Hand-over after visiting a coastal survey start-up.

They need a fixed-wing unmanned aircraft that takes off and lands on wheels and photographs coast and farmland. Multicopters land too often for their routes. Paying users are waiting, so the first two aircraft must fly this season and take repairs in the field. After that they want 12 a year.

What they need:
- Payload up to 3.5 kg, looking straight down through a clean view. It includes their camera (110 x 76 x 105 mm, 1.3 kg, with a lens 58 mm across and 26 mm long underneath, and four M4 fixings at 128 x 52 mm) and their computer (76 x 124 x 50 mm, 0.7 kg). Together these draw 27 W at 12 V.
- Take-off mass below 25 kg, the limit of their permit.
- Four hours in the air with full payload, at about 80 km/h.
- 80 W of electrical supply at 12 V in flight. If propulsion stops, controls and radio must live for another hour.
- Span up to 3.7 m, for the shelter door. Broken down for the van, no piece longer than 1.5 m.
- Two people make it ready in 30 minutes with hand tools.
- A paved strip of 200 m. The pilots are still learning, so expect hard landings.
- It stands on tarmac in full sun at 40 °C.

The builder is a small airframe workshop that works in wood, sheet and light metal. It has no laminating room: beyond wetting out a strip of tape, it cannot make composite parts. Two fitters do all the assembly.

---

**1. Loads and energy**

I cap take-off mass at 21.5 kg (211 N). The structure is sized for 3 g in flight and 5 g on landing, because the pilots are learning.

Drag at 22 m/s is estimated at 15 N, or 330 W of thrust power. Batteries would need about 700 W x 4 h = 2.8 kWh, or 14 kg at 200 Wh/kg, so they lose. A 28 cc two-stroke needs about 650 W at the shaft with its generator. At 0.7 kg/kWh that is 0.46 kg/h, or 1.8 kg for four hours.

**2. A clean view: pusher between two booms**

A nose propeller would blow exhaust oil over the camera window. I put the engine behind the pod and carry the tail on two booms 996 mm apart. The 457 mm propeller clears each boom by 256 mm.

The tail is an inverted V at 44°. It ties the boom ends together and needs two moving surfaces. Separate fins and a tailplane would need three.

**3. A wing that fits the van**

Two halves of a 3.3 m wing would be 1.65 m each, which is too long. Two 1.5 m halves would raise the stall speed by 5% at the same chord. I use three panels of about 1.1 m.

- **Spar:** 25 x 25 x 2 mm tube in 6061-T6. At 3 g, 316 N x 0.63 m / 1,308 mm³ = 152 MPa at the pod bolts, before relief from the wing's own weight. Yield is about 275 MPa.
- **Joints:** the tube's ends are the sockets. A 20.8 mm milled joiner slides into the 21 mm bore. At the joint, 184 N x 0.46 m / 1,037 mm³ = 82 MPa.
- **Outer panels:** a 350 mm socket tube hands the load to two 4 mm plywood webs.

**4. Skins without laminating**

Moulded composite skins would be lighter, but the shop cannot make them. I put formed ABS sheet over plywood ribs, stringers and frames: 1.3 mm on the wing, 0.8 mm on the tail and 2 mm on the pod. Wet glass tape backs the nose and keel seams. White paint limits heating in the sun, and four louvred vents air the electronics.

The nose hangs from the wing seat on one narrow ring round the tank. That ring is 4 mm glass-epoxy plate; the other frames are plywood.

**5. Balance**

Engine and tail lie far aft, so the 1.4 kg battery goes as far forward as it fits, with the camera behind it. The 6.8 litre tank sits under the wing, so burning fuel moves the balance little: an estimated 29% to 33% of mean chord with their camera and computer aboard.

**6. Hard landings and propeller clearance**

The main legs are leaf springs of 8 mm 7075-T6. At 5 g, 527 N x 238 mm / 683 mm³ = 184 MPa where they leave their channel. They give an estimated 22 mm. The propeller has 72 mm level and about 40 mm in a 6° flare, so about 18 mm remains for tyre squash.

The nose leg has a coil spring with 25 mm of stroke. Its rate is 7.8 N/mm, giving about 40 N extended and 235 N at the end. The leg turns in two 6804 ball bearings.

**7. Engine and supply**

The engine gives 2.3 N m at 6,600 rpm. The propeller takes 2.1 N m and the generator the rest. Estimated thrust at 22 m/s is 46 N, so climb is (46 - 15) x 22 / 211 = 3.2 m/s.

Four rubber mounts carry the engine plate. Two snubbers with 2 mm of play hold it if a mount tears. The 80 W generator feeds the 12 V bus and charges the battery, which takes over if the engine stops.

**8. Moving surfaces**

Each surface hangs on an aramid strip along its underside. A servo lies flat behind a hatch, with a 20 mm arm and an equal horn. Torques at 30 m/s, flaps at 22 m/s:

| Axis | Needed | Servo, continuous |
|---|---|---|
| Aileron | 0.040 m² x 0.054 m x 551 Pa x 0.3 = 0.36 N m | 0.8 N m |
| Ruddervator | 0.033 x 0.052 x 551 x 0.3 = 0.28 N m | 0.8 N m |
| Flap | 0.024 x 0.073 x 296 x 0.4 = 0.2 N m | 0.8 N m |
| Steering | 27 N x 0.8 x 15 mm = 0.3 N m | 0.7 N m |

The throttle uses the same thin servo.

**9. Wires that part by themselves, hoses above the fuel**

The loom runs over the tank to a 24-pole plug in the wing seat, which mates as the wing is set down. Wing joints and boom ends have blind-mating plugs too. All three tank hoses leave through its roof, above the fuel.

**Making, at 12 a year**

- Pod, wing and tail skins: ABS formed in hollow tools, then trimmed. Flat surface skins and servo hatches are laser-cut.
- Most ribs and frames, the floors and the webs: laser-cut plywood; slots, notches and tabs locate many of them. Wood near the tank is sealed except on bonding faces.
- Constant bevelled strips: sawn spruce.
- Tips, fairings and wing-bolt ribs: sintered nylon, which needs no tooling. Aluminium bushes pass the bolt load through the ribs.
- Spar tubes, tail stubs, clamps, fork and gear channel: 6061-T6 stock, sawn, turned or milled. Wing stubs: 7075-T6, turned.
- Tank: rotationally moulded polyethylene.
- Bought: engine, generator, propeller, servos, carbon booms, wheels, bearings, fasteners and most electronics.

**Assembly and service**

1. Bond keel tape, rails and frames into the right shell, with the nose leg already on its deck. Close with the left shell.
2. Fit main legs, wheels and the bench-built power module.
3. Lower the tank through the hatch and slide it 197 mm aft. Drop in its wall.
4. Fit battery, camera, computer and avionics tray.
5. Bolt on the centre wing with four M5 screws; add booms, tail and outer wings.
6. Fit propeller and cover; check balance, travel and engine stop.

The avionics lift out on one tray. The tank comes out only after the payload bay is emptied.

**Check against the brief**

- **Below 25 kg:** met at the 21.5 kg cap. Empty of fuel, with camera and computer, I budget 16 kg. The formed skins could push this to 17.7 kg; to be weighed.
- **3.5 kg payload:** met on mass, with 4.0 kg left for fuel, or 2.3 kg if the heavier figure proves true. Missed on balance: 1.5 kg more at the camera moves the centre of gravity forward by 1.5 x 410 mm / 21.5 = 29 mm, about 12% of mean chord. That needs ballast in the tail or a place nearer the wing, and the model has neither. Which it gets has to be worked out with the buyer, once we know what that payload is. At the booms' rear ends the ballast would be 1.5 x 410 / 1,285 = 0.48 kg, which comes off the fuel.
- **Four hours:** to be tested. Even 2.3 kg gives 5 h at the estimated burn, but tail ballast would use up the spare hour, and the brakes' mass and a faster cruise take more. If the empty aircraft does weigh 17.7 kg and the payload needs that ballast, four hours with full payload is therefore missed until the airframe is lightened or its structure is proved for more than 21.5 kg.
- **80 km/h:** to be tested. Flapped stall at full mass is about 18 m/s, a thin margin. With flaps up it stalls sooner, so I measure that speed on lighter flights, scale it up to full mass and set the autopilot's lower limit a fifth above it; even 1.2 x 18 m/s is 78 km/h, so a full load will probably have to cruise somewhat faster than 80 km/h and burn more.
- **80 W at 12 V:** not shown yet. The generator is rated at 80 W, but what is left at cruise revs after the power unit's losses has to be measured; if that falls short, it needs a smaller pulley or a larger generator. The bus loads take 4.1 A, or 49 W, before the servos.
- **One hour without propulsion:** met by calculation; 233 Wh carries 70 W for 3.3 h.
- **Span and pieces:** met, at 3.30 m and 1.36 m for the centre wing with its joiners left in.
- **200 m strip:** take-off is to be tested; at 20 m/s and 42 N of net force, the run is about 100 m. Landing at full mass is missed: the model has no wheel brakes, and 4,300 J against about 20 N of drag and rolling friction takes 215 m. Stopping in 100 m takes 43 N, so brakes have to add about 23 N, or 23 N x 65 mm / 2 = 0.75 N m at each main wheel. Still to be worked out are a brake that fits the 8 mm between hub and leg, its hold on the leg, its control, and its mass, which comes off the fuel.
- **Clean view:** to be tested. A 46 mm belly opening would be narrower than the 58 mm lens barrel, and a wide-angle lens could lose its corners. The opening is therefore 70 mm, under a 76 mm pane. Its edge lies 6 mm outside the barrel and up to 12.2 mm below it, so even the barrel's rim sees 26° outward. Their lens's field angle isn't stated, so trial pictures must show whether the corners are clear.
- **First two this season, repairs in the field:** to be tested. The wheel brakes, the forming tools and the tank's mould must come first, and a badly damaged panel is changed whole.
- **Hard landings:** not shown. At 5 g the two legs absorb 527 N x 22 mm = 11.6 J, which stops 21.5 kg from only 1.0 m/s of sink. Drop tests must give the tyres' share; if it is too small, the legs need more travel and the propeller more clearance.
- **30 minutes:** to be tested.
- **40 °C in sun:** to be tested, standing with everything switched on. The heat limits of battery and adhesives have to be checked first, and if the vents don't cool the pod without airflow, it needs a fan.

Weak spots:
- It balances only with payload or ballast in the nose.
- Petrol attacks ABS, so the fuel port seals itself and each rear bay has a drain.
- A 5 g landing may put 115 N m into each boom stub. At its bolt holes that is 115 N m / 531 mm³ = 217 MPa, close to the yield of 6061-T6. The wing stubs are therefore turned from 7075-T6, which yields at about 500 MPa but costs more. This joint and the nose ring need load tests first.
- I won't release the aircraft until its main wheels can brake; the speed limit only has to be set before the first flight at full mass.

design.py (build123d, millimetres) builds the pieces and their assembly, and ends with product, the parts list, where each made piece names the folder of its shop programs. Its other words: bodies: what moves as one, the first standing still; joins: how the copies of a body hold; joints: a tree, each at 0 in the pose drawn; stops: copies that meet at the end of a range; loops: pins that close a linkage; couples: gears, screws, belts and cables; rolls: how it runs on the floor; springs: their two ends; cables: drawn only; order: each copy with the way it comes from, and how far; show: about six seconds of the product at work; along: threaded on before the wire is fixed; bends: pressed aside as the other moves; yearly: how many are made in a year; spec: the ratings, loads, sizes and flows of such a product; drives: what moves each axis; tools: tool points with their payload; balances: it walks, flies, swims or balances. Part 1 of 5:

FILE: design.py
"""A twin-boom pusher drone. x along the span (the left wing lies at +x), y aft from the leading edge, z up from the runway."""

import math
from bisect import bisect
from collections import namedtuple
from functools import cache
from itertools import accumulate

from build123d import *


# ---- Stock and bonds
SKIN, TAIL_SKIN_T = 1.3, 0.8
POD_WALL = 2
LEAF = 0.8  # skins of the control surfaces
BOND = 0.18  # bond line
RIB_T, FRAME_T, HEAVY_T = 3, 4, 6
PRINT_WALL = 1.2
SEAM_W, SEAM_T = 25, 0.25  # glass tape, laid wet behind the butt seams

# ---- Wing, measured in its own frame: the flat underside is z = 0
WING_Z, WING_PITCH = 360, 1.5  # height and slope of the underside
HALF_SPAN, JOINT_X, TIP_X = 1650, 550, 1540
HINGE_Y, HINGE_GAP = 207, 0.8  # one straight hinge line along the underside
AFT_ROOT, AFT_TIP = 73, 42  # chord behind the hinge line
SWEEP, SWEEP_CURL = 18, 62  # the leading edge falls back by a straight share and a share that curls in at the tip
THICKNESS, NOSE_Z, WEDGE, EDGE = 0.127, 8, 12, 1.7  # section: depth, nose height, angle and thickness of the trailing edge
TIP_ROWS = [(1540, 80, 249), (1572, 91, 248), (1602, 109, 245), (1627, 135, 239), (1643, 164, 231), (HALF_SPAN, 190, 222)]  # x, leading edge, trailing edge
REAR_Y = HINGE_Y - HINGE_GAP  # where the skins end
SPAR_Y, SPAR, SPAR_WALL = 65, 25, 2
SPAR_Z = SKIN + BOND + SPAR / 2
JOINER, JOINER_REACH, JOINER_BOLT = SPAR - 2 * SPAR_WALL - 0.2, 130, 65  # milled to suit the bore of the spar tube
JOINER_LEAD, JOINER_WEB, JOINER_POCKET, JOINER_BOSS = 1.5, 3, 14.8, 16  # chamfer, web, height of the pockets, solid length at bolts, halved at the ends
SOCKET_LENGTH = 350  # it carries the outer wing until the plywood spars can
FRONT_SPAR_END, MAIN_SPAR_END = 1120, 1420
CENTRE_RIBS, NOSE_RIBS, AFT_RIBS = (155, 240, 328, 412), (785, 1000), (785, 890, 1000, 1130, 1240, 1390)
HARDPOINT_T, NOSE_CUT = 15, 15  # width of the ribs that take bolts; the ribs end so far behind the leading edge, clear of its tape
CENTRE_STRINGERS, OUTER_STRINGER, STRINGER_H = (44, 88, 124, 162), 140, 9  # they keep the upper skins from buckling, and their notches set the ribs
DOWEL_AT, DOWEL_HOLE, PLUG_AT, PLUG_SIZE = (172, 12), 6.1, (125, 15), (24, 9)  # (y, z) in the wing joint
LOOM_Y = 110  # the cable way through the ribs
WING_BOLTS, BOLT_SEAT = [(72, 26), (64, 178)], 16  # four M5 hold the wing on the pod; the rear pair follows the pod's taper
BOLT_PORT = 10.5  # opening in the skin over a sunk M5 head
WING_BUSH_D, WING_BUSH_BORE, WING_BUSH_FLANGE, WING_BUSH_HOLE = 8, 5.5, (10, 1.5), 8.2  # a flanged bush round each wing bolt, and its hole in rib and skin
GPS_BASE, GPS_Y, GPS_Z = (100, 66), 103, 37.5
SPIGOT = 12  # how far a printed end reaches between the skins

# ---- Control surfaces, each measured from its hinge line
Surface = namedtuple("Surface", "x0 x1 aft0 aft1 wedge setback horn ribs skin", defaults=(SKIN,))  # ends, chord at the ends, section angle, room for the up stroke, places of the horn and of further ribs, skin under the servo
FLAP = Surface(116, 444, AFT_ROOT, AFT_ROOT, WEDGE, 1, 300, (210,))
AILERON = Surface(790, 1538, *(AFT_ROOT + (AFT_TIP - AFT_ROOT) * (x - JOINT_X) / (TIP_X - JOINT_X) for x in (790, 1538)), WEDGE, 6.5, 1090, (940, 1315))
RUDDERVATOR = Surface(32, 658, 52, 52, 9, 5.5, 615, (180, 325, 470), TAIL_SKIN_T)
END_GAP = 2  # between a surface and its neighbours
EDGE_STRIP = (2, 0.4)  # front and rear height of the wedge that closes a surface's trailing edge
TAPE, TAPE_T, FILM, FILM_T = 16, 0.3, 32, 0.25  # aramid hinge strip and gap film
ARM, HORN_T, HORN_TAB = 20, 2, (10.5, 27, 4.5)  # servo arm and horn are equally long
SERVO_AHEAD, SERVO_T, SERVO_LUGS, SERVO_LUG_Z = 50, 10, (-10, 26), -11  # thin wing servo
HATCH, HATCH_AT, HATCH_T, HATCH_SCREWS = (62, 50), (-16, -42), 1.5, (52, 36)
SERVO_Z = BOND + SERVO_T / 2  # over the skin's inside
LINK = math.hypot(SERVO_AHEAD, SKIN + SERVO_Z)  # the pushrods are set to about this length
BALL_W, ROD_LENGTH = 5.5, 32

# ---- Booms and tail
BOOM_X, BOOM_Z, BOOM_D, BOOM_BORE = 498, 343, 30, 28
BOOM_START, BOOM_END = 343, 1385
CLAMP_D, CLAMP_COLLAR, CLAMP_NECK, CLAMP_LENGTH = 34, 12, 26, 60
CLAMP_SCREW, CLAMP_SEAT, CLAMP_SLIT = (14, 6), 4, 1.5  # the pinch screw, off the axis and from the end
SLIT_SAW, SLIT_AT, CROSS_SLIT = 40, (26, 1), (-8, 13)  # the cross slit, from the axis and from the end, leaves two long jaws that close easily
LOCK_AT, LOCK_HOLE, LOCK_SPOT, LOCK_SEAT = 20, 4.1, 9, 14.2  # an M4 bolt goes through clamp and stub: from the end, its hole, its spot faces
STUB_D, STUB_WALL, TAIL_STUB_WALL, STUB_IN = 22, 3, 1.5, 56
CLAMP_BORE, STUB_END_D, STUB_STOP = 21.5, 21.47, 0.1  # a reamed bore on a turned end; the clamp stops on the fairing before its plug bottoms
WING_STUB_START, TAIL_STUB_END = 124, 1468
STUB_BOLTS, STUB_TAPPED, STUB_PORT, STUB_FOOT, FOOT_HOLE = (136, 194), 24, 165, 8, 18  # the boom rib's feet come through the skin and bear on the stub
TIE_T, TIE_LENGTH, TIE_RAMP = 2, 34, 30  # a tie closes the boom rib under the spar, which it holds by all four flats
TIE_WINDOW = (46, HARDPOINT_T + 1, 2.3)  # length, width and corners of the lower skin's opening for that tie
BUSH_HOLE = 9  # the tail's lead passes a nylon bush in the boom rib and another in the stub
FAIRING_D = 35
TAIL_ANGLE, TAIL_Y, TAIL_CHORD, TAIL_HINGE, TAIL_END = 44, 1470, 180, 128, 1672
TAIL_LENGTH = BOOM_X / math.cos(math.radians(TAIL_ANGLE))
TAIL_SKIN = (RUDDERVATOR.x0 - END_GAP, RUDDERVATOR.x1 + END_GAP)  # from the apex
TAIL_SPAR_Y, TAIL_TENON, TAIL_RIBS = 38, (12, 14), (190, 370, 545)

# ---- Pod
NOSE_Y, POD_END, POD_TIP_Z = -600, 290, 258
POD_HALF, POD_WIDEST, POD_REAR_HALF = 139, -170, 87
POD_TOP, POD_HIGHEST, POD_REAR_TOP = 376, 20, 372
POD_BOTTOM, POD_REAR_BOTTOM = 180, 222
POD_FULL, POD_DRAFT = 2.7, 0.032  # of its sections: 2 is an ellipse, 6 nearly square; back and belly fall away from the parting line
COVER_FRONT, COVER_EDGE, COVER_GAP = -508, 284, 0.6
COVER_CORNERS, TRIM_RADIUS = (15, 6), 8.5  # the cover's corners are bevelled and not rounded
FASTENERS = [(-492, 298), (-325, 299), (-45, 299)]  # (y, z) along the cover's edge
RAIL_Z, RAIL_W = 274, 24
NOSE_FRAME_Y, FRONT_FRAME_Y, MID_FRAME_Y, BAY_FRAME_Y, CRADLE_YS, GEAR_FRAME_Y = -558, -442, -278, -124, (12, 134), 202
FIREWALL_Y = POD_END - HEAVY_T / 2
WALL_Y = BAY_FRAME_Y + FRAME_T + 0.2  # the loose wall between tank and electronics
FLOOR_Z, DECK_Z = 210, 244  # upper faces
SEAT_TENON, SEAT_RIM = 54, 9  # where a frame's tenon begins, and the wood that stays beside it
TENON_RELIEF = 1.1  # the cutter's reliefs at the roots of the front cradle's tenons
WINDOW_Y, WINDOW_D = -335, 70  # the camera looks down through it
PANE_D, PANE_T, PANE_Z, BEZEL_D = 76, 2, 189.5, 84
AIR_VENTS, AIR_VENT_D = [(-470, 214), (-150, 214)], 25  # (y, z) of the cooling air's inlet and outlet in each lower flank
DRAIN_X, DRAIN_YS, DRAIN_D = 18, (-114, 22, 144, 212), 6  # at the low end of each bay behind the tank wall
PITOT_AT, PITOT_TIP, PITOT_D, SOCKET_D, SOCKET_YS = (35, 268), -786, 8, 14, (-592, -550)
RADOME_AT, RADOME, RADOME_Z = (72, -215), (48, 104), 122
SWITCH_AT = (240, 312)  # (y, z) on the right side
MASTER_AT, CHARGE_AT, FUEL_PORT_AT = (-345, 232), (-385, 236), (-90, 240)  # master switch, charge socket and fuel port, low on the left side
TANK_ROWS = [(-112.8, 111, 215.5), (0, 111, 215.5), (195, 91, 217)]  # y, half width, bottom: 6.8 litres
TANK_TOP, TANK_FULL, TANK_WALL, TANK_ROUND = 340, 4.4, 3, 16
TANK_WAY, TANK_SLIDE = 113, 197  # half width of its way out: forward over the floor, then up through the hatch
CRADLE_PAD, END_PAD = (4, 10), (110, 36, 5)  # sponge that takes up the tank's scatter and its swelling in petrol
FILLER_Y, HOSE_X, FEED_Y = -70, 46, -60  # feed, vent and fill hose leave through the roof, above the fuel
VENT_AT = (-68, 330)  # (x, z) in the firewall
CLUNK_D, CLUNK_LENGTH, CLUNK_Y = 12, 22, 160  # the weighted pickup goes in through the filler's hole and lies at the rear, where the fuel is in a climb
TRAY, TRAY_Y = (256, 160), -215
BOARD, BOARD_HOLES, BOARD_AT, BOARD_LIFT = (110, 70), (102, 62), (0, -172), 8

# Keyed sockets on the board, from its middle: eight servos along the rear edge, the rest along the front edge and the sides
SERVO_ORDER = ["right ruddervator", "right aileron", "right flap", "throttle", "steering", "left flap", "left aileron", "left ruddervator"]
HEADERS = {**{name: (11.2 * (k - 3.5), 29) for k, name in enumerate(SERVO_ORDER)}, "autopilot": (0, -29), "radio": (22, -29), "computer": (-22, -29), "data link": (-34, -29), "supply": (48, 0), "ignition": (-49, 10), "switch": (-49, -2)}

# ---- Landing gear
WHEEL_D, TYRE_W, HUB_D, HUB_W = 130, 28, 76, 26
AXLE_Z, NOSE_GEAR_Y, MAIN_Y, HALF_TRACK = WHEEL_D / 2, -520, 180, 320
BEARING_D, BEARING_W, SPACER_D, AXLE_D, AXLE_LENGTH = 19, 6, 11.5, 8, 45  # 698 ball bearings on the ground shoulder of an ISO 7379 screw
LEG_T, LEG_RADIUS, LEG_Z, LEG_ROOT_Y, LEG_ROOT_W, LEG_FOOT_W = 8, 48, 268, 244, 64, 26
LEG_START, LEG_KNEE, LEG_ANKLE, LEG_TOE = 4, 104, (295, 95), 50
LEG_BOLTS = [(x, LEG_ROOT_Y + y) for x in (18, 54) for y in (-18, 18)]
GEAR_HALF, GEAR_HIGH, GEAR_FLOOR, GEAR_FLANGE, GEAR_PLATE_Z = 82, 25, 5, 4, LEG_Z + LEG_T / 2  # the channel that ties the legs
GEAR_BOLTS = [(s * x, GEAR_PLATE_Z + 15) for s in (1, -1) for x in (36, 70)]  # (x, z) in each of its flanges
FORK_IN, FORK_OUT, FORK_DEPTH, FORK_CROWN, FORK_TOE = 34, 46, 18, (134, 147), 56
STRUT_D, STRUT_TOP, STRUT_PLUG, STROKE = 14, 270, 12, 25
STRUT_BORE, SPRING_SEAT = 11.5, 201  # the spring stands in the hollow strut
TUBE_D, TUBE_ZS, TUBE_BORE, CAP_T = 20, (175, 302), 14.5, 6
BUSH_D, BUSH_LENGTH, BUSH_ZS = 16, 10, (185, 260)  # two PTFE-lined bushes guide the strut over 85 mm
BUMP_H = 6  # the bump ring takes the last 3 mm of the stroke
GUIDE_Z = 181  # the screw that goes through the tube and the strut's slot
STEER_BEARING, COLLAR_D, COLLAR_T, SHIM_T = (32, 7), 23.5, 3, 1  # 6804 ball bearings, between the tube's collar and a shim under the arm
SLEEVE_D, SLEEVE_BORE, SLEEVE_FLANGE, SLEEVE_FLANGE_T, SLEEVE_PCD, SLEEVE_BOTTOM = 37, 29.5, 56, 5, 48, 218
STEER_ARM, STEER_ARM_T, STEER_Z = 24, 6, DECK_Z + 16.6
SET_SEAT_D, SET_SEAT_R = 3.2, 9.1  # the arm's set screw ends in a seat in the tube
STEER_EARS = [(x, y) for x in (-14.65, 34.85) for y in (-5, 5)]  # ear holes of a standard 40 x 20 servo
SPRING_D, SPRING_WIRE, SPRING_COILS, SPRING_FREE = 11, 2, 28, 100

# ---- Power module, measured from the crankshaft's axis
THRUST_Z = 301
PROP_D, PROP_PITCH, PROP_Y, PROP_HUB, PROP_POSE = 457, 356, 486, 18, 29  # 18 x 14 in: at 6600 rpm and 22 m/s it takes 2.1 N m and pushes with 46 N, against 15 N of drag
MOUNTS, MOUNT_H = [(x, z) for x in (-45, 45) for z in (-40, 28)], 20  # soft enough to resonate below idle
SNUBBERS, SNUBBER_D, SNUBBER_HEAD, SNUBBER_HOLE, SNUBBER_PLAY = [(-43, 6), (43, 6)], 10, (20, 2), 17, 2  # they limit the engine's swing, and hold it if a mount tears
PLATE_T, PLATE_RADIUS, SHELF_END = 3, 4, 373
PLATE_Y = POD_END + MOUNT_H
ENGINE_BOLTS = [(x, z) for x in (-26, 26) for z in (-26, 26)]  # four M5
ENGINE_BACK, CYLINDER_Y, CASE_FRONT, BELT_Y = 374, 412, 446, 474
THROTTLE_Y, THROTTLE_X, THROTTLE_TRAVEL = 356, 36, 80
SHELF_Z = -LINK - SERVO_T / 2
CARB_LENGTH, CARB_BOLTS = 36, (-12, 12)
EXHAUST_AT, EXHAUST_BOLTS, EXHAUST_FLANGE, DRUM_AT = (30, 35), (-15, 15), 40, (62, CYLINDER_Y - 11, -22)  # the silencer lies forward, away from the belt
GENERATOR_AT, GENERATOR_PCD, BRACKET_BOLTS = (-68.5, -16), 38, [(-15, -22), (-15, 22)]
BRACKET_T, BRACKET_SLOT = 6, 3.4  # stiff enough to keep the pulleys in line and to resonate above twice the engine's speed
BELT_ADJUST = 3  # each way: belts of 230 to 241 mm
CRANK_PULLEY, GENERATOR_PULLEY, BELT_W, BELT_T = 36, 24, 7, 2.4

# ---- Bought boxes: length, width, height, middle, sockets, cooling grooves
Unit = namedtuple("Unit", "length width height x y ports ribs", defaults=(0, 0))
CAMERA, COMPUTER, POWER_UNIT = Unit(110, 76, 105, 0, WINDOW_Y, 1), Unit(76, 124, 50, -38, -205, 4, 9), Unit(34, 110, 40, 38, -200, 5, 4)  # on the floor
CAMERA_EARS, DAMPER_H, LENS = [(x, y) for x in (-64, 64) for y in (-26, 26)], 10, (58, 26)  # the camera stands on four rubber dampers
AUTOPILOT, RADIO, RECEIVER, AIRSPEED = Unit(50, 70, 24, 0, -252, 9), Unit(34, 58, 14, 72, -252, 2, 4), Unit(26, 44, 14, -70, -258, 1), Unit(22, 24, 10, 88, -180, 2)  # on the tray
DATA_LINK = Unit(30, 54, 18, -86, -186, 3, 4)
IGNITION = Unit(56, 38, 16, 0, 322, 4)  # on the gear frame; its y is the height
BATTERY, STRAP_X, STRAP_W = Unit(130, 50, 104, 0, -408.5), 32, 16  # as far forward as it goes, against engine and tail
UNIT_FOOT, UNIT_EAR, NUT_HOLE = 2, 5, 4.2  # each ear is screwed into an M3 tee nut

LOW = (Align.CENTER, Align.CENTER, Align.MIN)
HIGH = (Align.CENTER, Align.CENTER, Align.MAX)
CUT = Mode.SUBTRACT
LEFT, RIGHT = SIDES = (1, -1)


# ======== Places

def tan(degrees):
    return math.tan(math.radians(degrees))


def along(point, axis, across=None):
    """The place at point whose z runs along axis, and whose x runs along across."""
    return Plane(Vector(point), x_dir=across, z_dir=Vector(axis)).location


def sided(place, side, even="x"):
    """A place on the left as it is, or its mirror on the right, for a piece that is even about its own x, y or z = 0."""
    if side == LEFT:
        return place
    plane = Plane(place)
    origin, x, z = (Vector(-v.X, v.Y, v.Z) for v in (plane.origin, plane.x_dir, plane.z_dir))
    return along(origin, -z if even == "z" else z, -x if even == "x" else x)


def both(*places, even="x"):
    """The places on the left, then on the right."""
    return [sided(place, side, even) for side in SIDES for place in places]


def point(frame, x, y, z, side=LEFT):
    p = (frame * Pos(x, y, z)).position
    return Vector(side * p.X, p.Y, p.Z)


def way(frame, x, y, z, side=LEFT):
    return (point(frame, x, y, z, side) - point(frame, 0, 0, 0, side)).normalized()


def tail_half(y):
    """Half the tail's thickness where its faces are flat."""
    return EDGE / 2 + (TAIL_CHORD - y) * tan(RUDDERVATOR.wedge / 2)


UNDER = Rot(180, 0, 0)
WING = Pos(0, 0, WING_Z) * Rot(-WING_PITCH, 0, 0)
WING_HINGE = WING * Pos(0, HINGE_Y, 0)
BOOM = Pos(BOOM_X, 0, BOOM_Z)
TAIL = Pos(0, TAIL_Y, BOOM_Z + BOOM_X * tan(TAIL_ANGLE)) * Rot(0, TAIL_ANGLE, 0)  # left panel: x from the apex to the boom, z outward
TAIL_FLAT = Pos(0, TAIL_HINGE, -tail_half(TAIL_HINGE)) * Rot(RUDDERVATOR.wedge / 2, 0, 0)  # its flat inner face, at the hinge
ENGINE = Pos(0, 0, THRUST_Z)
NOSE_LEG = Pos(0, NOSE_GEAR_Y, 0)
STEER_SERVO = Pos(0, NOSE_GEAR_Y + LINK, DECK_Z)


# ======== Sections of wing and tail

def inset(polygon, depth):
    """A control polygon moved by depth to the right of its run."""
    legs = [(Vector(b) - Vector(a)).normalized() for a, b in zip(polygon, polygon[1:])]
    normals = [Vector(leg.Y, -leg.X) for leg in (legs[0], *legs, legs[-1])]
    return [tuple(Vector(p) + (m + n) * (depth / (1 + m.dot(n))))[:2] for p, m, n in zip(polygon, normals, normals[1:])]


def wing_aft(x):
    return AFT_ROOT + (AFT_TIP - AFT_ROOT) * max(x - JOINT_X, 0) / (TIP_X - JOINT_X)


def wing_curves(x, depth=0, rear=REAR_Y):
    """Upper and lower side at x, depth under the surface, from the nose to rear: Bezier polygons and lines in (y, z)."""
    out = max(x - JOINT_X, 0) / (TIP_X - JOINT_X)
    nose = SWEEP * out + SWEEP_CURL * out ** 4
    front, edge = HINGE_Y - nose, HINGE_Y + wing_aft(x)
    crest, straight = THICKNESS * (edge - nose), HINGE_Y - 20

    def wedge(y):
        return y, EDGE + (edge - y) * tan(WEDGE)

    rise = inset([(nose, NOSE_Z + BOND / 2), (nose, 0.55 * NOSE_Z + 0.45 * crest), (nose + 0.16 * front, crest), (nose + 0.4 * front, crest)], depth)
    fall = inset([(nose + 0.4 * front, crest), (nose + 0.55 * front, crest), wedge(straight - 0.16 * front), wedge(straight)], depth)
    chin = inset([(nose, NOSE_Z - BOND / 2), (nose, 1), (nose + 0.05 * front, 0), (nose + 0.2 * front, 0)], -depth)
    return [rise, fall, [fall[-1], (rear, wedge(rear)[1] - depth / math.cos(math.radians(WEDGE)))]], [chin, [chin[-1], (rear, depth)]]


def tail_curves(depth=0, rear=TAIL_HINGE - HINGE_GAP):
    """The same for the tail's symmetric section."""
    nose = inset([(0, BOND / 2), (0, 8), (22, tail_half(22)), (56, tail_half(56))], depth)
    upper = [nose, [nose[-1], (rear, tail_half(rear) - depth / math.cos(math.radians(RUDDERVATOR.wedge / 2)))]]
    return upper, [[(y, -z) for y, z in run] for run in upper]


def closed(first, second):
    """The outline between two sides that run the same way."""
    runs = [*first, [first[-1][-1], second[-1][-1]], *(run[::-1] for run in second[::-1]), [second[0][0], first[0][0]]]
    return Wire([Edge.make_bezier(*run) if len(run) > 2 else Edge.make_line(*run) for run in runs])


def height(side, y):
    """How high that side of a section lies at y."""
    run = next(run for run in side if run[-1][0] >= y)
    low, high, n = 0, 1, len(run) - 1
    for _ in range(30):
        t = (low + high) / 2
        at, z = (sum(math.comb(n, k) * t ** k * (1 - t) ** (n - k) * p[i] for k, p in enumerate(run)) for i in (0, 1))
        low, high = (t, high) if at < y else (low, t)
    return z


def station(x, outline):
    return Plane.YZ.offset(x) * outline


def spread(start, end, count):
    return [start + (end - start) * k / (count - 1) for k in range(count)]


# ======== Sections of pod and tank

def pod_lines(y):
    """Half width, depth under the tip, height over the tip, and fullness of the pod's surface at y."""
    def swell(peak, power):
        return math.sqrt(1 - min(max(peak - y, 0) / (peak - NOSE_Y), 1) ** power)

    def taper(peak, power):
        return (max(y - peak, 0) / (POD_END - peak)) ** power

    half = POD_HALF * swell(POD_WIDEST, 1.9) - (POD_HALF - POD_REAR_HALF) * taper(POD_WIDEST, 2.4)
    under = (POD_TIP_Z - POD_BOTTOM) * swell(POD_WIDEST, 2.6) - (POD_REAR_BOTTOM - POD_BOTTOM) * taper(POD_WIDEST, 3)
    over = (POD_TOP - POD_TIP_Z) * swell(POD_HIGHEST, 1.7) - (POD_TOP - POD_REAR_TOP) * taper(POD_HIGHEST, 2)
    return half, under, over, 2 + (POD_FULL - 2) * swell(POD_WIDEST, 1.9) ** 3


def pod_row(y, depth=0):
    """Half width, bottom, top and fullness of the pod at y, depth under its surface."""
    lines = [[v - depth * math.cos(a) for v in pod_lines(y - depth * math.sin(a))] for a in spread(-math.pi / 2, math.pi / 2, 61)]
    half, under, over, _ = map(max if depth < 0 else min, zip(*lines))
    return half, POD_TIP_Z - under, POD_TIP_Z + over, pod_lines(y)[3] + depth / 90 * (pod_lines(y)[3] - 2)


def shoulder(u, full, draft):
    """How high a section stands, from 1 at its middle (u = 0) to 0 at its side (u = 1)."""
    return (1 - u ** full) ** (1 / full) * (1 - draft * u)


def pod_side(y, z, depth=0):
    """The pod's half width at that length and height."""
    half, bottom, top, full = pod_row(y, depth)
    low, high = 0, 1
    for _ in range(30):
        u = (low + high) / 2
        low, high = (u, high) if shoulder(u, full, POD_DRAFT) > abs(2 * z - top - bottom) / (top - bottom) else (low, u)
    return half * u


def pod_belly(x, y, depth=0):
    half, bottom, top, full = pod_row(y, depth)
    return (top + bottom) / 2 - (top - bottom) / 2 * shoulder(abs(x) / half, full, POD_DRAFT)


def on_pod(y, z):
    """The place on the pod's left side at that length and height, its z square to the skin."""
    normal = Vector(1, pod_side(y - 0.5, z) - pod_side(y + 0.5, z), pod_side(y, z - 0.5) - pod_side(y, z + 0.5))
    return along((pod_side(y, z), y, z), normal, Vector(0, 0, 1).cross(normal))


def oval(half, bottom, top, full, whole=True, shift=0, draft=0):
    """A full-shouldered oval in (x, z): all round, or its left half closed by a line at x = shift."""
    turns = [(t, abs(math.cos(t)) ** (2 / full)) for t in spread(-math.pi / 2, math.pi / 2, 721)]
    fine = [Vector(shift + (half - shift) * u, (top + bottom) / 2 + (top - bottom) / 2 * math.copysign(shoulder(u, full, draft), t)) for t, u in turns]
    run = [0, *accumulate((b - a).length for a, b in zip(fine, fine[1:]))]
    spots = [(bisect(run, s) - 1, s) for s in spread(0, run[-1], 17)[1:-1]]
    points = [Vector(shift, bottom), *(fine[i] + (fine[i + 1] - fine[i]) * ((s - run[i]) / (run[i + 1] - run[i])) for i, s in spots), Vector(shift, top)]
    ways = [Vector(way, draft * (top - bottom) / 2 / half) * (run[-1] / 16) for way in SIDES]
    if whole:
        points += [Vector(-p.X, p.Y) for p in points[-2::-1]]
        return Wire([Edge.make_spline(points[:-1], periodic=True, parameters=list(range(33)))])
    return Wire([Edge.make_spline(points, ways, parameters=list(range(17)), scale=False), Edge.make_line(points[-1], points[0])])


def across(y, outline):
    return Plane.XZ.offset(-y) * outline


@cache
def pod_body(depth=0, whole=False, shift=BOND / 2, end=POD_END):
    """The pod as one solid, depth under its surface."""
    tip = NOSE_Y + depth
    return Solid.make_loft([across(y, oval(*pod_row(y, depth), whole, 0 if whole else shift, POD_DRAFT)) for y in (tip + (end - tip) * s ** 2 for s in spread(0.014, 1, 30))])


def tank_row(y, depth=0):
    (front, half, bottom), (shoulder, _, _), (rear, rear_half, rear_bottom) = TANK_ROWS
    taper = (max(y - shoulder, 0) / (rear - shoulder)) ** 1.5
    into_end = max(front + TANK_ROUND - y, y - rear + TANK_ROUND, 0)
    less = TANK_ROUND - math.sqrt(max((TANK_ROUND - depth) ** 2 - into_end ** 2, 0))
    return half + (rear_half - half) * taper - less, bottom + (rear_bottom - bottom) * taper + less, TANK_TOP - less, TANK_FULL + depth / 25


@cache
def tank_body(depth=0):
    front, rear, radius = TANK_ROWS[0][0] + TANK_ROUND, TANK_ROWS[-1][0] - TANK_ROUND, TANK_ROUND - depth
    bulge = [radius * math.sin(math.radians(a)) for a in (22.5, 45, 67.5, 90)]
    runs = [[front - b for b in bulge[::-1]] + [front], spread(front, rear, 8), [rear] + [rear + b for b in bulge]]
    lofts = [Solid.make_loft([across(y, oval(*tank_row(y, depth))) for y in run]) for run in runs]
    ends = lofts[0].faces().sort_by(Axis.Y)[0], lofts[2].faces().sort_by(Axis.Y)[-1]
    return Solid(Shell([*ends, *(face for loft in lofts for face in loft.faces() if face.geom_type != GeomType.PLANE)])).fix()


def underside(y):
    """Height of the wing's flat underside."""
    return WING_Z - y * tan(WING_PITCH)


# ======== Wing

def hatch_opening(place):
    with BuildSketch() as opening, Locations(HATCH_AT):
        RectangleRounded(HATCH[0] + 0.6, HATCH[1] + 0.6, 4.3)
    return place * opening.face()


def tie_windows():
    with BuildSketch() as windows, Locations(*[(s * BOOM_X, SPAR_Y) for s in SIDES]):
        RectangleRounded(*TIE_WINDOW, rotation=90)
    return windows.sketch


CENTRE_UPPER_HOLES = [*((s * x, y, BOLT_PORT) for s in SIDES for x, y in [*WING_BOLTS, (JOINT_X - JOINER_BOLT, SPAR_Y)]), (0, GPS_Y, 8)]
CENTRE_LOWER_HOLES = [*((s * x, y, d) for s in SIDES for x, y, d in [*((x, y, WING_BUSH_HOLE) for x, y in WING_BOLTS), *((BOOM_X, y, FOOT_HOLE) for y in STUB_BOLTS), (BOOM_X, STUB_PORT, 10)]), (0, LOOM_Y, 24)]
OUTER_UPPER_HOLE = (JOINT_X + JOINER_BOLT, SPAR_Y, BOLT_PORT)
CENTRE_HATCHES, AILERON_HATCH, TAIL_HATCH = both(Pos(FLAP.horn, HINGE_Y, 0), even="z"), Pos(AILERON.horn, HINGE_Y, 0), TAIL_FLAT * Pos(RUDDERVATOR.horn, 0, 0)
OUTER_STATIONS = spread(JOINT_X + BOND, TIP_X, 8)


def centre_skin(side, holes, hatches=()):
    openings = [hatch_opening(place) for place in hatches]
    with BuildPart() as skin:
        with BuildSketch(Plane.YZ):
            add(Face(closed(wing_curves(0)[side], wing_curves(0, SKIN)[side])))
        extrude(amount=JOINT_X - BOND, both=True)
        for x, y, d in holes:
            with Locations((x, y, 0)):
                Cylinder(d / 2, 100, mode=CUT)
        for opening in openings:
            extrude(opening, amount=5, both=True, mode=CUT)
    return skin.part


def make_centre_upper_skin():
    return centre_skin(0, CENTRE_UPPER_HOLES)


def make_centre_lower_skin():
    blank, windows = centre_skin(1, CENTRE_LOWER_HOLES, CENTRE_HATCHES), tie_windows()
    with BuildPart() as skin:
        add(blank)
        extrude(windows, amount=5, both=True, mode=CUT)
    return skin.part


def outer_skin(side, hand):
    sections = [Face(station(x, closed(wing_curves(x)[side], wing_curves(x, SKIN)[side]))) for x in OUTER_STATIONS]
    opening = hatch_opening(AILERON_HATCH)
    with BuildPart() as skin:
        loft(sections)
        if side:
            extrude(opening, amount=5, both=True, mode=CUT)
        else:
            with Locations(OUTER_UPPER_HOLE[:2]):
                Cylinder(BOLT_PORT / 2, 100, mode=CUT)
        if hand == RIGHT:
            mirror(about=Plane.YZ, mode=Mode.REPLACE)
    return skin.part


def make_left_upper_skin():
    return outer_skin(0, LEFT)


def make_right_upper_skin():
    return outer_skin(0, RIGHT)


def make_left_lower_skin():
    return outer_skin(1, LEFT)


def make_right_lower_skin():
    return outer_skin(1, RIGHT)


def square_tube(size, wall, length, holes=(), hole=5.5):
    """Along x about its middle, with holes through the upper wall."""
    with BuildPart() as tube:
        with BuildSketch(Plane.YZ):
            Rectangle(size, size)
            Rectangle(size - 2 * wall, size - 2 * wall, mode=CUT)
        extrude(amount=length / 2, both=True)
        with Locations(*[(x, 0, 0) for x in holes]):
            Cylinder(hole / 2, size, align=LOW, mode=CUT)
    return tube.part


def make_centre_spar():
    return square_tube(SPAR, SPAR_WALL, 2 * (JOINT_X - BOND), [s * (JOINT_X - JOINER_BOLT) for s in SIDES])


def make_joiner_socket():
    return square_tube(SPAR, SPAR_WALL, SOCKET_LENGTH, [JOINER_BOLT - BOND - SOCKET_LENGTH / 2])


def joiner_outline():
    with BuildSketch() as outline:
        Rectangle(2 * JOINER_REACH, JOINER)
        chamfer(outline.vertices(), JOINER_LEAD)
    return outline.sketch


JOINER_POCKETS = [(0, 2 * JOINER_BOLT - JOINER_BOSS), *((s * (JOINER_BOLT + JOINER_REACH) / 2, JOINER_REACH - JOINER_BOLT - JOINER_BOSS) for s in SIDES)]  # middle, length


def make_wing_joiner():
    """An I-beam with a lead-in all round its ends, tapped for a bolt from each panel."""
    outline = joiner_outline()
    with BuildPart() as joiner:
        with BuildSketch(Plane.XZ):
            add(outline)
        extrude(amount=JOINER / 2, both=True)
        chamfer([edge for face in joiner.faces().filter_by(Axis.Y) for edge in face.edges()], JOINER_LEAD)
        for face in (Plane.XZ, Plane.XZ.reverse()):
            with BuildSketch(face.offset(JOINER_WEB / 2)):
                for x, length in JOINER_POCKETS:
                    with Locations((x, 0)):
                        SlotOverall(length, JOINER_POCKET)
            extrude(amount=JOINER, mode=CUT)
        with GridLocations(2 * JOINER_BOLT, 0, 2, 1):
            Cylinder(5 / 2, JOINER, mode=CUT)
    return joiner.part


def first_part(run, t):
    """A Bezier polygon up to t."""
    corners = []
    while run:
        corners.append(run[0])
        run = [tuple(a + (b - a) * t for a, b in zip(p, q)) for p, q in zip(run, run[1:])]
    return corners


def nose_seam(curves, skin, reach):
    """The section of the tape inside a leading edge; reach says how far it runs along the first curve of each side."""
    faces = []
    for depth in (skin + BOND, skin + BOND + SEAM_T):
        upper, lower = (first_part(side[0], t) for side, t in zip(curves(depth), reach))
        faces.append([lower[::-1], [lower[0], upper[0]], upper])
    return Face(closed(*faces))


def wing_tape(stations, hand=LEFT):
    sections = [station(x, nose_seam(lambda depth: wing_curves(abs(x), depth), SKIN, (0.28, 0.5))) for x in stations]
    with BuildPart() as tape:
        loft(sections)
        if hand == RIGHT:
            mirror(about=Plane.YZ, mode=Mode.REPLACE)
    return tape.part


def make_centre_nose_tape():
    return wing_tape([s * (JOINT_X - HEAVY_T - 1) for s in (-1, 1)])


def make_left_nose_tape():
    return wing_tape(spread(JOINT_X + HEAVY_T + 1, TIP_X - SPIGOT - 1, 8))


def make_right_nose_tape():
    return wing_tape(spread(JOINT_X + HEAVY_T + 1, TIP_X - SPIGOT - 1, 8), RIGHT)


def under_skin(x, y):
    """Height of the bond line under the upper skin."""
    return height(wing_curves(x, SKIN + BOND)[0], y)


def stringer_place(y, x=0):
    """Where a stringer's upper edge lies at x, with its z square to the skin."""
    return Pos(0, y, under_skin(x, y)) * Rot(math.degrees(math.atan(under_skin(x, y + 0.5) - under_skin(x, y - 0.5))), 0, 0)


OUTER_STRINGER_PLACE = stringer_place(OUTER_STRINGER, AFT_RIBS[2])


def stringer_top(x):
    """How high the outer stringer's edge stands at x, in its own plane."""
    z = 0
    for _ in range(4):
        corners = [point(OUTER_STRINGER_PLACE, 0, s * RIB_T / 2, z) for s in SIDES]
        z += min(under_skin(x, p.Y) - p.Z for p in corners)
    return z


def stringer_notch(place, top=0):
    """A rib's half of the lap with a stringer, in (y, z)."""
    with BuildSketch() as notch:
        with Locations(Pos(place.position.Y, place.position.Z) * Rot(0, 0, place.orientation.X) * Pos(0, top)):
            Rectangle(RIB_T + BOND, STRINGER_H + BOND)
    return notch.sketch


def make_centre_stringer():
    """Runs between the boom ribs."""
    with BuildPart() as stringer:
        with BuildSketch(Plane.XZ):
            Rectangle(2 * BOOM_X - HARDPOINT_T - BOND, STRINGER_H, align=(Align.CENTER, Align.MAX))
            for x, thick in [(WING_BOLTS[0][0], HARDPOINT_T), *((x, RIB_T) for x in CENTRE_RIBS)]:
                with Locations((x, -STRINGER_H), (-x, -STRINGER_H)):
                    Rectangle(thick + BOND, STRINGER_H, mode=CUT)
        extrude(amount=RIB_T / 2, both=True)
    return stringer.part


def make_outer_stringer():
    top = [(x, stringer_top(x)) for x in spread(SPAR_START, AFT_RIBS[-1] + 12, 9)]
    bottom = [(x, z - STRINGER_H) for x, z in top]
    with BuildPart() as stringer:
        with BuildSketch(Plane.XZ):
            with BuildLine():
                Spline(top)
                Spline(bottom)
                Line(top[0], bottom[0])
                Line(top[-1], bottom[-1])
            make_face()
            with Locations(*[(x, stringer_top(x) - STRINGER_H) for x in AFT_RIBS]):
                Rectangle(RIB_T + BOND, STRINGER_H, mode=CUT)
        extrude(amount=RIB_T / 2, both=True)
    return stringer.part


def between_skins(x, eased, rear=REAR_Y):
    """The room for a rib at x. The bond line is doubled at so many of the upper curve's first corners, where the skin's inside is rough."""
    (rise, fall, straight), lower = wing_curves(x, SKIN + BOND, rear)
    loose = wing_curves(x, SKIN + 2 * BOND)[0]
    corners = (loose[0] + loose[1])[:eased] + (rise + fall)[eased:]
    return Face(closed([corners[:4], corners[4:], straight], lower))


def rib_outline(x, nose=NOSE_CUT, stringers=()):
    """A rib at x: it bridges the spar tube and ends at the rear spar."""
    room, notches = between_skins(x, 6, REAR_Y - FRAME_T - BOND / 2), [stringer_notch(stringer_place(y)) for y in stringers]
    with BuildSketch() as outline:
        add(room)
        with Locations((nose, 0)):
            Rectangle(20, 100, align=(Align.MAX, Align.CENTER), mode=CUT)
        with Locations((SPAR_Y, 0)):
            Rectangle(SPAR + BOND, 2 * (SPAR_Z + SPAR / 2) + BOND, mode=CUT)
        for notch in notches:
            add(notch, mode=CUT)
    return outline.sketch


def windowed_rib(thick, windows):
    outline = rib_outline(0, stringers=CENTRE_STRINGERS)
    with BuildPart() as rib:
        with BuildSketch(Plane.YZ):
            add(outline)
            for y, z, length, high in windows:
                with Locations((y, z)):
                    SlotOverall(length, high, mode=CUT)
        extrude(amount=thick / 2, both=True)
    return rib.part


def make_centre_rib():
    return windowed_rib(RIB_T, [(33, 13.5, 26, 14), (LOOM_Y - 3, 15, 42, 16), (STUB_PORT - 3, 10.5, 50, 10)])


def make_joint_rib():
    """The face of a wing joint, with the dowel's hole and the plug's window."""
    outline = rib_outline(JOINT_X, nose=0)
    with BuildPart() as rib:
        with BuildSketch(Plane.YZ):
            add(outline)
            with Locations(DOWEL_AT):
                Circle(DOWEL_HOLE / 2, mode=CUT)
            with Locations(PLUG_AT):
                Rectangle(PLUG_SIZE[0] + BOND, PLUG_SIZE[1] + BOND, mode=CUT)
        extrude(amount=HEAVY_T / 2, both=True)
    return rib.part


def bolt_rib(hand):
    """Takes two of the wing's four bolts. The origin lies straight ahead of the front one, at the leading edge."""
    blank, section = windowed_rib(HARDPOINT_T, [(LOOM_Y - 3, 15, 40, 15), (143, 13, 22, 13)]), rib_outline(0)
    bolts = [(x - WING_BOLTS[0][0], y, BOLT_SEAT - WING_BUSH_FLANGE[1] - BOND) for x, y in WING_BOLTS]
    with BuildPart() as rib:
        add(blank)
        with BuildSketch(Plane.YZ.offset(bolts[1][0])):  # the rear bolt's boss
            add(section)
            with Locations((bolts[1][1], 0)):
                Rectangle(20, 100, mode=Mode.INTERSECT)
        extrude(amount=HARDPOINT_T / 2, both=True)
        with Locations(*bolts):
            Cylinder(WING_BUSH_HOLE / 2, 100, mode=CUT)
            Cylinder(BOLT_PORT / 2, 30, align=LOW, mode=CUT)
        if hand == RIGHT:
            mirror(about=Plane.YZ, mode=Mode.REPLACE)
    return rib.part


def make_left_bolt_rib():
    return bolt_rib(LEFT)


def make_right_bolt_rib():
    return bolt_rib(RIGHT)


def make_wing_bush():
    """Bonded into a bolt rib. It stands on the wing seat, so that the bolt clamps neither nylon nor skin."""
    flange, thick = WING_BUSH_FLANGE
    neck = BOLT_SEAT - thick
    return revolved([(WING_BUSH_BORE / 2, 0), (WING_BUSH_D / 2 - 0.2, 0), (WING_BUSH_D / 2, 0.2), (WING_BUSH_D / 2, neck), (flange / 2, neck), (flange / 2, BOLT_SEAT), (WING_BUSH_BORE / 2, BOLT_SEAT)])


BOOM_IN_WING = WING.inverse() * Pos(0, 0, BOOM_Z)
STUB_FEET = [BOOM_IN_WING * Pos(0, y, STUB_D / 2) for y in STUB_BOLTS]  # where the boom rib bears on the stub
BOOM_RIB_WINDOWS = [(34, 14, 28, 17), (LOOM_Y - 4, 17, 44, 23), (STUB_PORT, 12, 22, 10)]  # y, z, length, height; the last, between the stub's bolts, only admits the cable bush
WINDOW_SILL = BOOM_RIB_WINDOWS[-1][1] - BOOM_RIB_WINDOWS[-1][3] / 2
RIB_CORNER, RIB_LEAD = 2.1, 0.5  # the cutter's corners, and the lead-in for the spar
RIB_RELIEF = [(SPAR_Y + s * (SPAR + BOND) / 2, SPAR_Z + t * ((SPAR + BOND) / 2 - RIB_CORNER)) for s in SIDES for t in SIDES]  # its reliefs beside the spar


def boom_rib_outline():
    blank, drop = rib_outline(0), TIE_T + BOND / 2
    ramp = drop / tan(TIE_RAMP)
    with BuildSketch() as outline:
        add(blank)
        for foot in STUB_FEET:
            with Locations(Pos(foot.position.Y, foot.position.Z) * Rot(0, 0, WING_PITCH)):
                Rectangle(STUB_FOOT, 8, align=(Align.CENTER, Align.MIN))
        fillet([v for v in outline.vertices() if abs(v.Y - SKIN - BOND) < 0.01 and any(abs(v.X - foot.position.Y) < STUB_FOOT for foot in STUB_FEET) and v.X < REAR_Y - 2 * FRAME_T + 2], RIB_CORNER)
        with Locations((SPAR_Y, SKIN + BOND)):
            Trapezoid(TIE_LENGTH + 2 * ramp, drop, TIE_RAMP, rotation=180, align=(Align.CENTER, Align.MIN))
        fillet([v for v in outline.vertices() if abs(v.Y - SKIN - BOND) < 0.01 and abs(abs(v.X - SPAR_Y) - TIE_LENGTH / 2 - ramp) < 0.01], RIB_CORNER)
        with Locations((SPAR_Y, SPAR_Z)):
            Rectangle(SPAR + BOND, SPAR + BOND, mode=CUT)
        with Locations(*RIB_RELIEF):
            Circle(RIB_CORNER, mode=CUT)
    return outline.sketch


def make_boom_rib():
    """Rings the spar, takes the boom stub's two bolts in its feet, and lets the tail's lead down into the stub."""
    outline = boom_rib_outline()
    with BuildPart() as rib:
        with BuildSketch(Plane.YZ):
            add(outline)
            for y, z, length, high in BOOM_RIB_WINDOWS:
                with Locations((y, z)):
                    SlotOverall(length, high, mode=CUT)
        extrude(amount=HARDPOINT_T / 2, both=True)
        mouths = [wire for side in rib.faces().filter_by(Axis.X) for wire in side.inner_wires() if abs(wire.bounding_box().center().Y - SPAR_Y) < 1]
        chamfer([edge for mouth in mouths for edge in mouth.edges()], RIB_LEAD)
        with Locations(*STUB_FEET):
            Cylinder(4 / 2, 2 * STUB_TAPPED, mode=CUT)
        with Locations((0, STUB_PORT, 0)):
            Cylinder(BUSH_HOLE / 2, 24, mode=CUT)
    return rib.part


def spar(y, thick, start, end):
    """A plywood web at y, cut to lie between the skins."""
    stations = spread(start, end, 9)
    curves = [wing_curves(x, SKIN + BOND) for x in stations]
    top = [(x, min(height(upper, y + s * thick / 2) for s in SIDES)) for x, (upper, _) in zip(stations, curves)]
    bottom = [(x, height(lower, y - thick / 2)) for x, (_, lower) in zip(stations, curves)]
    with BuildPart() as web:
        with BuildSketch(Plane.XZ):
            with BuildLine():
                for edge in (top, bottom):
                    bowed = abs(edge[4][1] - (edge[0][1] + edge[-1][1]) / 2) > 0.005
                    Spline(edge) if bowed else Line(edge[0], edge[-1])
                Line(top[0], bottom[0])
                Line(top[-1], bottom[-1])
            make_face()
        extrude(amount=thick / 2, both=True)
    return web.part


FRONT_SPAR_Y, MAIN_SPAR_Y = (SPAR_Y + s * (SPAR + FRAME_T + BOND) / 2 for s in (-1, 1))
REAR_SPAR_Y = REAR_Y - FRAME_T / 2
SPAR_START = JOINT_X + HEAVY_T + 1.5 * BOND


def strip(section, length):
    """A sawn strip along x about its middle; section lists its (y, z) corners."""
    with BuildPart() as wood:
        with BuildSketch(Plane.YZ):
            Polygon(*section, align=None)
        extrude(amount=length / 2, both=True)
    return wood.part


def bevelled(sections):
    """A web whose four-cornered section changes evenly between two stations."""
    ends = [Face(station(x, Wire.make_polygon(section))) for x, section in sections]
    with BuildPart() as web:
        loft(ends, ruled=True)
    return web.part


def rear_spar_section(x):
    """Bevelled to lie against both skins."""
    return [(-FRAME_T / 2, SKIN + BOND), (FRAME_T / 2, SKIN + BOND), *((s * FRAME_T / 2, under_skin(x, REAR_SPAR_Y + s * (FRAME_T / 2 - 0.001))) for s in SIDES)]


def make_centre_rear_spar():
    return strip(rear_spar_section(0), 2 * (JOINT_X - BOND))


def make_front_spar():
    return spar(FRONT_SPAR_Y, FRAME_T, SPAR_START, FRONT_SPAR_END)


def make_main_spar():
    return spar(MAIN_SPAR_Y, FRAME_T, SPAR_START, MAIN_SPAR_END)


def aileron_spar_ends(hand):
    return [(hand * x, rear_spar_section(x)) for x in (JOINT_X + BOND, TIP_X)][::hand]


def make_left_aileron_spar():
    return bevelled(aileron_spar_ends(LEFT))


def make_right_aileron_spar():
    return bevelled(aileron_spar_ends(RIGHT))


def part_rib(x, eased, front, rear, cuts=()):
    outline = between_skins(x, eased)
    with BuildPart() as rib:
        with BuildSketch(Plane.YZ):
            add(outline)
            with Locations(((front + rear) / 2, 0)):
                Rectangle(rear - front, 100, mode=Mode.INTERSECT)
            for cut in cuts:
                add(cut, mode=CUT)
        extrude(amount=RIB_T / 2, both=True)
    return rib.part


def nose_rib(x):
    return part_rib(x, 2, wing_curves(x)[0][0][0][0] + NOSE_CUT, FRONT_SPAR_Y - (FRAME_T + BOND) / 2)


def aft_rib(x):
    with BuildSketch() as windows:
        for y, length in ((LOOM_Y, 40), (166, 32)):
            top = min(under_skin(x, y + s * length / 3) for s in SIDES)
            with Locations((y, (top + SKIN + BOND) / 2)):
                SlotOverall(length, top - 10.5)
    return part_rib(x, 6, MAIN_SPAR_Y + (FRAME_T + BOND) / 2, REAR_SPAR_Y - (FRAME_T + BOND) / 2, [windows.sketch, stringer_notch(OUTER_STRINGER_PLACE, stringer_top(x))])


def make_inner_nose_rib():
    return nose_rib(NOSE_RIBS[0])


def make_outer_nose_rib():
    return nose_rib(NOSE_RIBS[1])


def make_inner_aft_rib():
    return aft_rib(AFT_RIBS[0])


def make_socket_aft_rib():
    return aft_rib(AFT_RIBS[1])


def make_middle_aft_rib():
    return aft_rib(AFT_RIBS[2])


def make_servo_aft_rib():
    return aft_rib(AFT_RIBS[3])

def make_outer_aft_rib():
    return aft_rib(AFT_RIBS[4])


def make_tip_aft_rib():
    return aft_rib(AFT_RIBS[5])


def wing_tip(hand):
    def shrunk(outline, x, nose, edge):
        factor = (edge - nose) / (TIP_ROWS[0][2] - TIP_ROWS[0][1])
        small = outline.moved(Pos(-TIP_ROWS[0][1], -NOSE_Z)).transform_geometry(Matrix([[factor, 0, 0, 0], [0, factor, 0, 0], [0, 0, factor, 0]]))
        return Face(station(max(x, TIP_X + BOND), small.moved(Pos(nose, NOSE_Z - 4 * (1 - factor)))))

    rear = REAR_Y - FRAME_T - BOND
    outside = [shrunk(closed(*wing_curves(TIP_X, 0, HINGE_Y + AFT_TIP)), *row) for row in TIP_ROWS]
    spigot = Face(station(TIP_X + BOND, closed(*wing_curves(TIP_X, SKIN + BOND, rear))))
    room = [shrunk(closed(*wing_curves(TIP_X, SKIN + BOND + PRINT_WALL, rear - PRINT_WALL)), *row) for row in TIP_ROWS[:4]]
    with BuildPart() as tip:
        loft(outside)
        extrude(spigot, amount=SPIGOT, dir=(-1, 0, 0))
        loft(room, mode=CUT)
        extrude(room[0], amount=SPIGOT, dir=(-1, 0, 0), mode=CUT)
        if hand == RIGHT:
            mirror(about=Plane.YZ, mode=Mode.REPLACE)
    return tip.part


def make_left_tip():
    return wing_tip(LEFT)


def make_right_tip():
    return wing_tip(RIGHT)


def edge_section(x, wall=0):
    front, edge = REAR_Y + BOND + wall, HINGE_Y + wing_aft(abs(x))
    rear = edge - 10 * wall
    return Face(station(x, Wire.make_polygon([(front, wall), (rear, wall), *((y, EDGE + (edge - y) * tan(WEDGE) - wall) for y in (rear, front))])))


def trailing_edge(start, end, hand=LEFT, bays=(0, 1, 2)):
    """A fixed length of trailing edge with hollow bays, bonded to the rear spar."""
    walls = spread(start, end - PRINT_WALL, 4)
    outside = [edge_section(x) for x in (start, end)]
    rooms = [[edge_section(x, 1) for x in (walls[k] + PRINT_WALL, walls[k + 1])] for k in bays]
    with BuildPart() as edge:
        loft(outside, ruled=True)
        for room in rooms:
            loft(room, ruled=True, mode=CUT)
        with Locations(*[along(((walls[k] + walls[k + 1]) / 2, REAR_Y, 8), (0, 1, 0)) for k in bays]):
            Cylinder(8 / 2, 6, mode=CUT)  # the powder's way out
        if hand == RIGHT:
            mirror(about=Plane.YZ, mode=Mode.REPLACE)
    return edge.part


def make_centre_trailing_edge():
    return trailing_edge(END_GAP - FLAP.x0, FLAP.x0 - END_GAP)


def make_left_trailing_edge():
    return trailing_edge(JOINT_X + BOND, AILERON.x0 - END_GAP)


def make_right_trailing_edge():
    return trailing_edge(JOINT_X + BOND, AILERON.x0 - END_GAP, RIGHT)


def make_antenna_base():
    wing = Face(closed(*wing_curves(0, -BOND / 2)))
    with BuildPart() as base:
        with BuildSketch(Plane.XY.offset(GPS_Z)):
            with Locations((0, GPS_Y)):
                RectangleRounded(*GPS_BASE, 8)
                Circle(8 / 2, mode=CUT)
        extrude(amount=-12)
        with BuildSketch(Plane.YZ):
            add(wing)
        extrude(amount=GPS_BASE[0], both=True, mode=CUT)
    return base.part


# ======== Control surfaces: the hinge line is the x axis, the underside z = 0

def surface_aft(s, x):
    return s.aft0 + (s.aft1 - s.aft0) * (x - s.x0) / (s.x1 - s.x0)


def surface_top(s, x, y):
    return EDGE + (surface_aft(s, x) - y) * tan(s.wedge)


def top_plane(s, lift):
    """The plane of the upper face, raised by lift, with its origin over the hinge."""
    a, b, c = (Vector(x, y, surface_top(s, x, y)) for x, y in ((s.x0, 0), (s.x1, 0), (s.x0, s.aft0)))
    return Plane(a, x_dir=b - a, z_dir=(b - a).cross(c - a)).offset(lift)


def under_top(s, x, y):
    return surface_top(s, x, y) - (LEAF + BOND / 2) / math.cos(math.radians(s.wedge))


def surface_bottom(s):
    with BuildPart() as skin:
        with BuildSketch():
            Polygon((s.x0, HINGE_GAP), (s.x1, HINGE_GAP), (s.x1, s.aft1), (s.x0, s.aft0), align=None)
            with Locations((s.horn, (HORN_TAB[0] + HORN_TAB[1]) / 2)):
                Rectangle(HORN_T + BOND, HORN_TAB[1] - HORN_TAB[0] + BOND, mode=CUT)
        extrude(amount=LEAF / 2, both=True)
    return skin.part


def top_strip(s, corners, thick):
    plane = top_plane(s, 0)
    with BuildPart() as strip:
        with BuildSketch():
            Polygon(*[tuple(plane.to_local_coords(Vector(x, y, surface_top(s, x, y))))[:2] for x, y in corners], align=None)
        extrude(amount=thick / 2, both=True)
    return strip.part


def surface_cover(s):
    return top_strip(s, [(s.x0, s.setback), (s.x1, s.setback), (s.x1, s.aft1), (s.x0, s.aft0)], LEAF)


def gap_film(s):
    return top_strip(s, [(s.x0, -FILM / 2), (s.x1, -FILM / 2), (s.x1, FILM / 2), (s.x0, FILM / 2)], FILM_T)


def spar_section(s, x):
    """A surface's spar, bevelled to lie against both skins."""
    return [(-RIB_T / 2, LEAF), (RIB_T / 2, LEAF), *((y - RIB_T / 2, under_top(s, x, s.setback + y)) for y in (RIB_T, 0))]


def strip_front(s, x):
    """Where the trailing wedge begins and the ribs end."""
    return (under_top(s, x, 0) - LEAF - EDGE_STRIP[0]) / tan(s.wedge)


def wedge_section(s):
    front, rear = EDGE_STRIP
    width = (front - rear) / tan(s.wedge)
    return [(0, 0), (width, 0), (width, rear), (0, front)]


def wedge_length(s):
    return s.x1 - s.x0 - 1


def wedge_place(s):
    middle = (s.x0 + s.x1) / 2
    return Pos(middle, strip_front(s, middle), LEAF) * Rot(0, 0, math.degrees(math.atan2(s.aft1 - s.aft0, s.x1 - s.x0)))


def surface_ribs(s):
    """Where the ribs stand: at the root, beside the horn, at the tip, and between them."""
    return s.x0 + RIB_T / 2, s.horn + (HORN_T + RIB_T + BOND) / 2, s.x1 - RIB_T / 2, *s.ribs


def surface_rib(s, x):
    front, rear = s.setback + RIB_T + BOND / 2, strip_front(s, x) - BOND
    with BuildPart() as rib:
        with BuildSketch(Plane.YZ):
            Polygon((front, LEAF), (rear, LEAF), *((y, under_top(s, x, y)) for y in (rear, front)), align=None)
        extrude(amount=RIB_T / 2, both=True)
    return rib.part


def hinge_tape(s):
    with BuildPart() as tape:
        Box(s.x1 - s.x0, TAPE, TAPE_T)
    return tape.part


def make_flap_bottom():
    return surface_bottom(FLAP)


def make_flap_top():
    return surface_cover(FLAP)


def make_flap_spar():
    return strip(spar_section(FLAP, FLAP.x0), FLAP.x1 - FLAP.x0)


def make_flap_wedge():
    return strip(wedge_section(FLAP), wedge_length(FLAP))


def make_flap_rib():
    return surface_rib(FLAP, FLAP.horn)


def make_flap_tape():
    return hinge_tape(FLAP)


def make_aileron_bottom():
    return surface_bottom(AILERON)


def make_aileron_top():
    return surface_cover(AILERON)


def aileron_web_ends(hand):
    return [(hand * x, spar_section(AILERON, x)) for x in (AILERON.x0, AILERON.x1)][::hand]


def make_left_aileron_web():
    return bevelled(aileron_web_ends(LEFT))


def make_right_aileron_web():
    return bevelled(aileron_web_ends(RIGHT))


def make_aileron_wedge():
    return strip(wedge_section(AILERON), wedge_length(AILERON))


def make_aileron_root_rib():
    return surface_rib(AILERON, surface_ribs(AILERON)[0])


def make_aileron_horn_rib():
    return surface_rib(AILERON, surface_ribs(AILERON)[1])


def make_aileron_tip_rib():
    return surface_rib(AILERON, surface_ribs(AILERON)[2])


def make_aileron_inner_rib():
    return surface_rib(AILERON, AILERON.ribs[0])


def make_aileron_outer_rib():
    return surface_rib(AILERON, AILERON.ribs[1])


def make_aileron_tape():
    return hinge_tape(AILERON)


def make_aileron_film():
    return gap_film(AILERON)


def make_ruddervator_bottom():
    return surface_bottom(RUDDERVATOR)


def make_ruddervator_top():
    return surface_cover(RUDDERVATOR)


def make_ruddervator_spar():
    return strip(spar_section(RUDDERVATOR, RUDDERVATOR.x0), RUDDERVATOR.x1 - RUDDERVATOR.x0)


def make_ruddervator_wedge():
    return strip(wedge_section(RUDDERVATOR), wedge_length(RUDDERVATOR))


def make_ruddervator_rib():
    return surface_rib(RUDDERVATOR, RUDDERVATOR.horn)


def make_ruddervator_tape():
    return hinge_tape(RUDDERVATOR)


def make_ruddervator_film():
    return gap_film(RUDDERVATOR)


def make_horn():
    """Its tab is bonded into the surface, and its eye lies square under the hinge."""
    front, rear, high = HORN_TAB
    with BuildPart() as horn:
        with BuildSketch(Plane.YZ):
            with BuildLine():
                Polyline((-3.2, 3.2 - ARM), (front - 2, -2), (front - 2, 0), (front, 0), (front, high), (rear, high), (rear, 0), (rear + 4, 0), (rear + 4, -2), (3.2, -3.2 - ARM))
                ThreePointArc((3.2, -3.2 - ARM), (-3.2, -3.2 - ARM), (-3.2, 3.2 - ARM))
            make_face()
            with Locations((0, -ARM)):
                Circle(2 / 2, mode=CUT)
        extrude(amount=HORN_T / 2, both=True)
    return horn.part


HATCH_HOLES = [(HATCH_AT[0] + a * HATCH_SCREWS[0] / 2, HATCH_AT[1] + b * HATCH_SCREWS[1] / 2) for a in SIDES for b in SIDES]
SERVO_HOLES = [(HORN_T / 2 + SERVO_LUG_Z, lug - SERVO_AHEAD) for lug in SERVO_LUGS]


def make_servo_hatch():
    """The servo is screwed to it, and its arm swings in the slot."""
    with BuildPart() as hatch:
        with BuildSketch():
            with Locations(HATCH_AT):
                RectangleRounded(*HATCH, 4)
            with Locations(*HATCH_HOLES, *SERVO_HOLES):
                Circle(2.4 / 2, mode=CUT)
            with Locations((0, -SERVO_AHEAD - 1.5)):
                SlotOverall(23, 4, rotation=90, mode=CUT)
        extrude(amount=HATCH_T / 2, both=True)
    return hatch.part


def make_servo_frame():
    """Bonded inside the skin, round the hatch's opening; its bosses take the hatch's screws."""
    with BuildPart() as frame:
        with BuildSketch():
            RectangleRounded(HATCH[0] + 12, HATCH[1] + 10, 4)
            RectangleRounded(HATCH[0] - 20, HATCH[1] - 6, 1.5, mode=CUT)
        extrude(amount=3)
        with GridLocations(0, HATCH[1] - 3, 1, 2):
            Box(HATCH[0] - 4, 3, 7, align=LOW)
        with GridLocations(*HATCH_SCREWS, 2, 2):
            Cylinder(6 / 2, 8.5, align=LOW)
            Hole(1.7 / 2)
    return frame.part


# ======== Booms

def round_tube(outside, bore, length):
    with BuildPart() as tube:
        Cylinder(outside / 2, length, align=LOW)
        Cylinder(bore / 2, length, align=LOW, mode=CUT)
    return tube.part


def revolved(profile):
    """A turned piece about z, from its (radius, z) corners."""
    with BuildPart() as turned:
        with BuildSketch(Plane.XZ):
            Polygon(*profile, align=None)
        revolve(axis=Axis.Z)
    return turned.part


FRONT_CLAMP_Y, REAR_CLAMP_Y = BOOM_START - CLAMP_NECK, BOOM_END + CLAMP_NECK  # their open ends
WING_STUB_LENGTH = FRONT_CLAMP_Y + STUB_IN - WING_STUB_START
TAIL_STUB_LENGTH = TAIL_STUB_END - REAR_CLAMP_Y + STUB_IN
CLAMP_SPIGOT, STUB_TURNED = BOOM_BORE - 0.3, STUB_IN + 1
STUB_SEAT, SADDLE_D = -STUB_D / 2 - 1.5, 10  # where the heads of the stub's bolts bear on their saddle washers, under the boom's axis
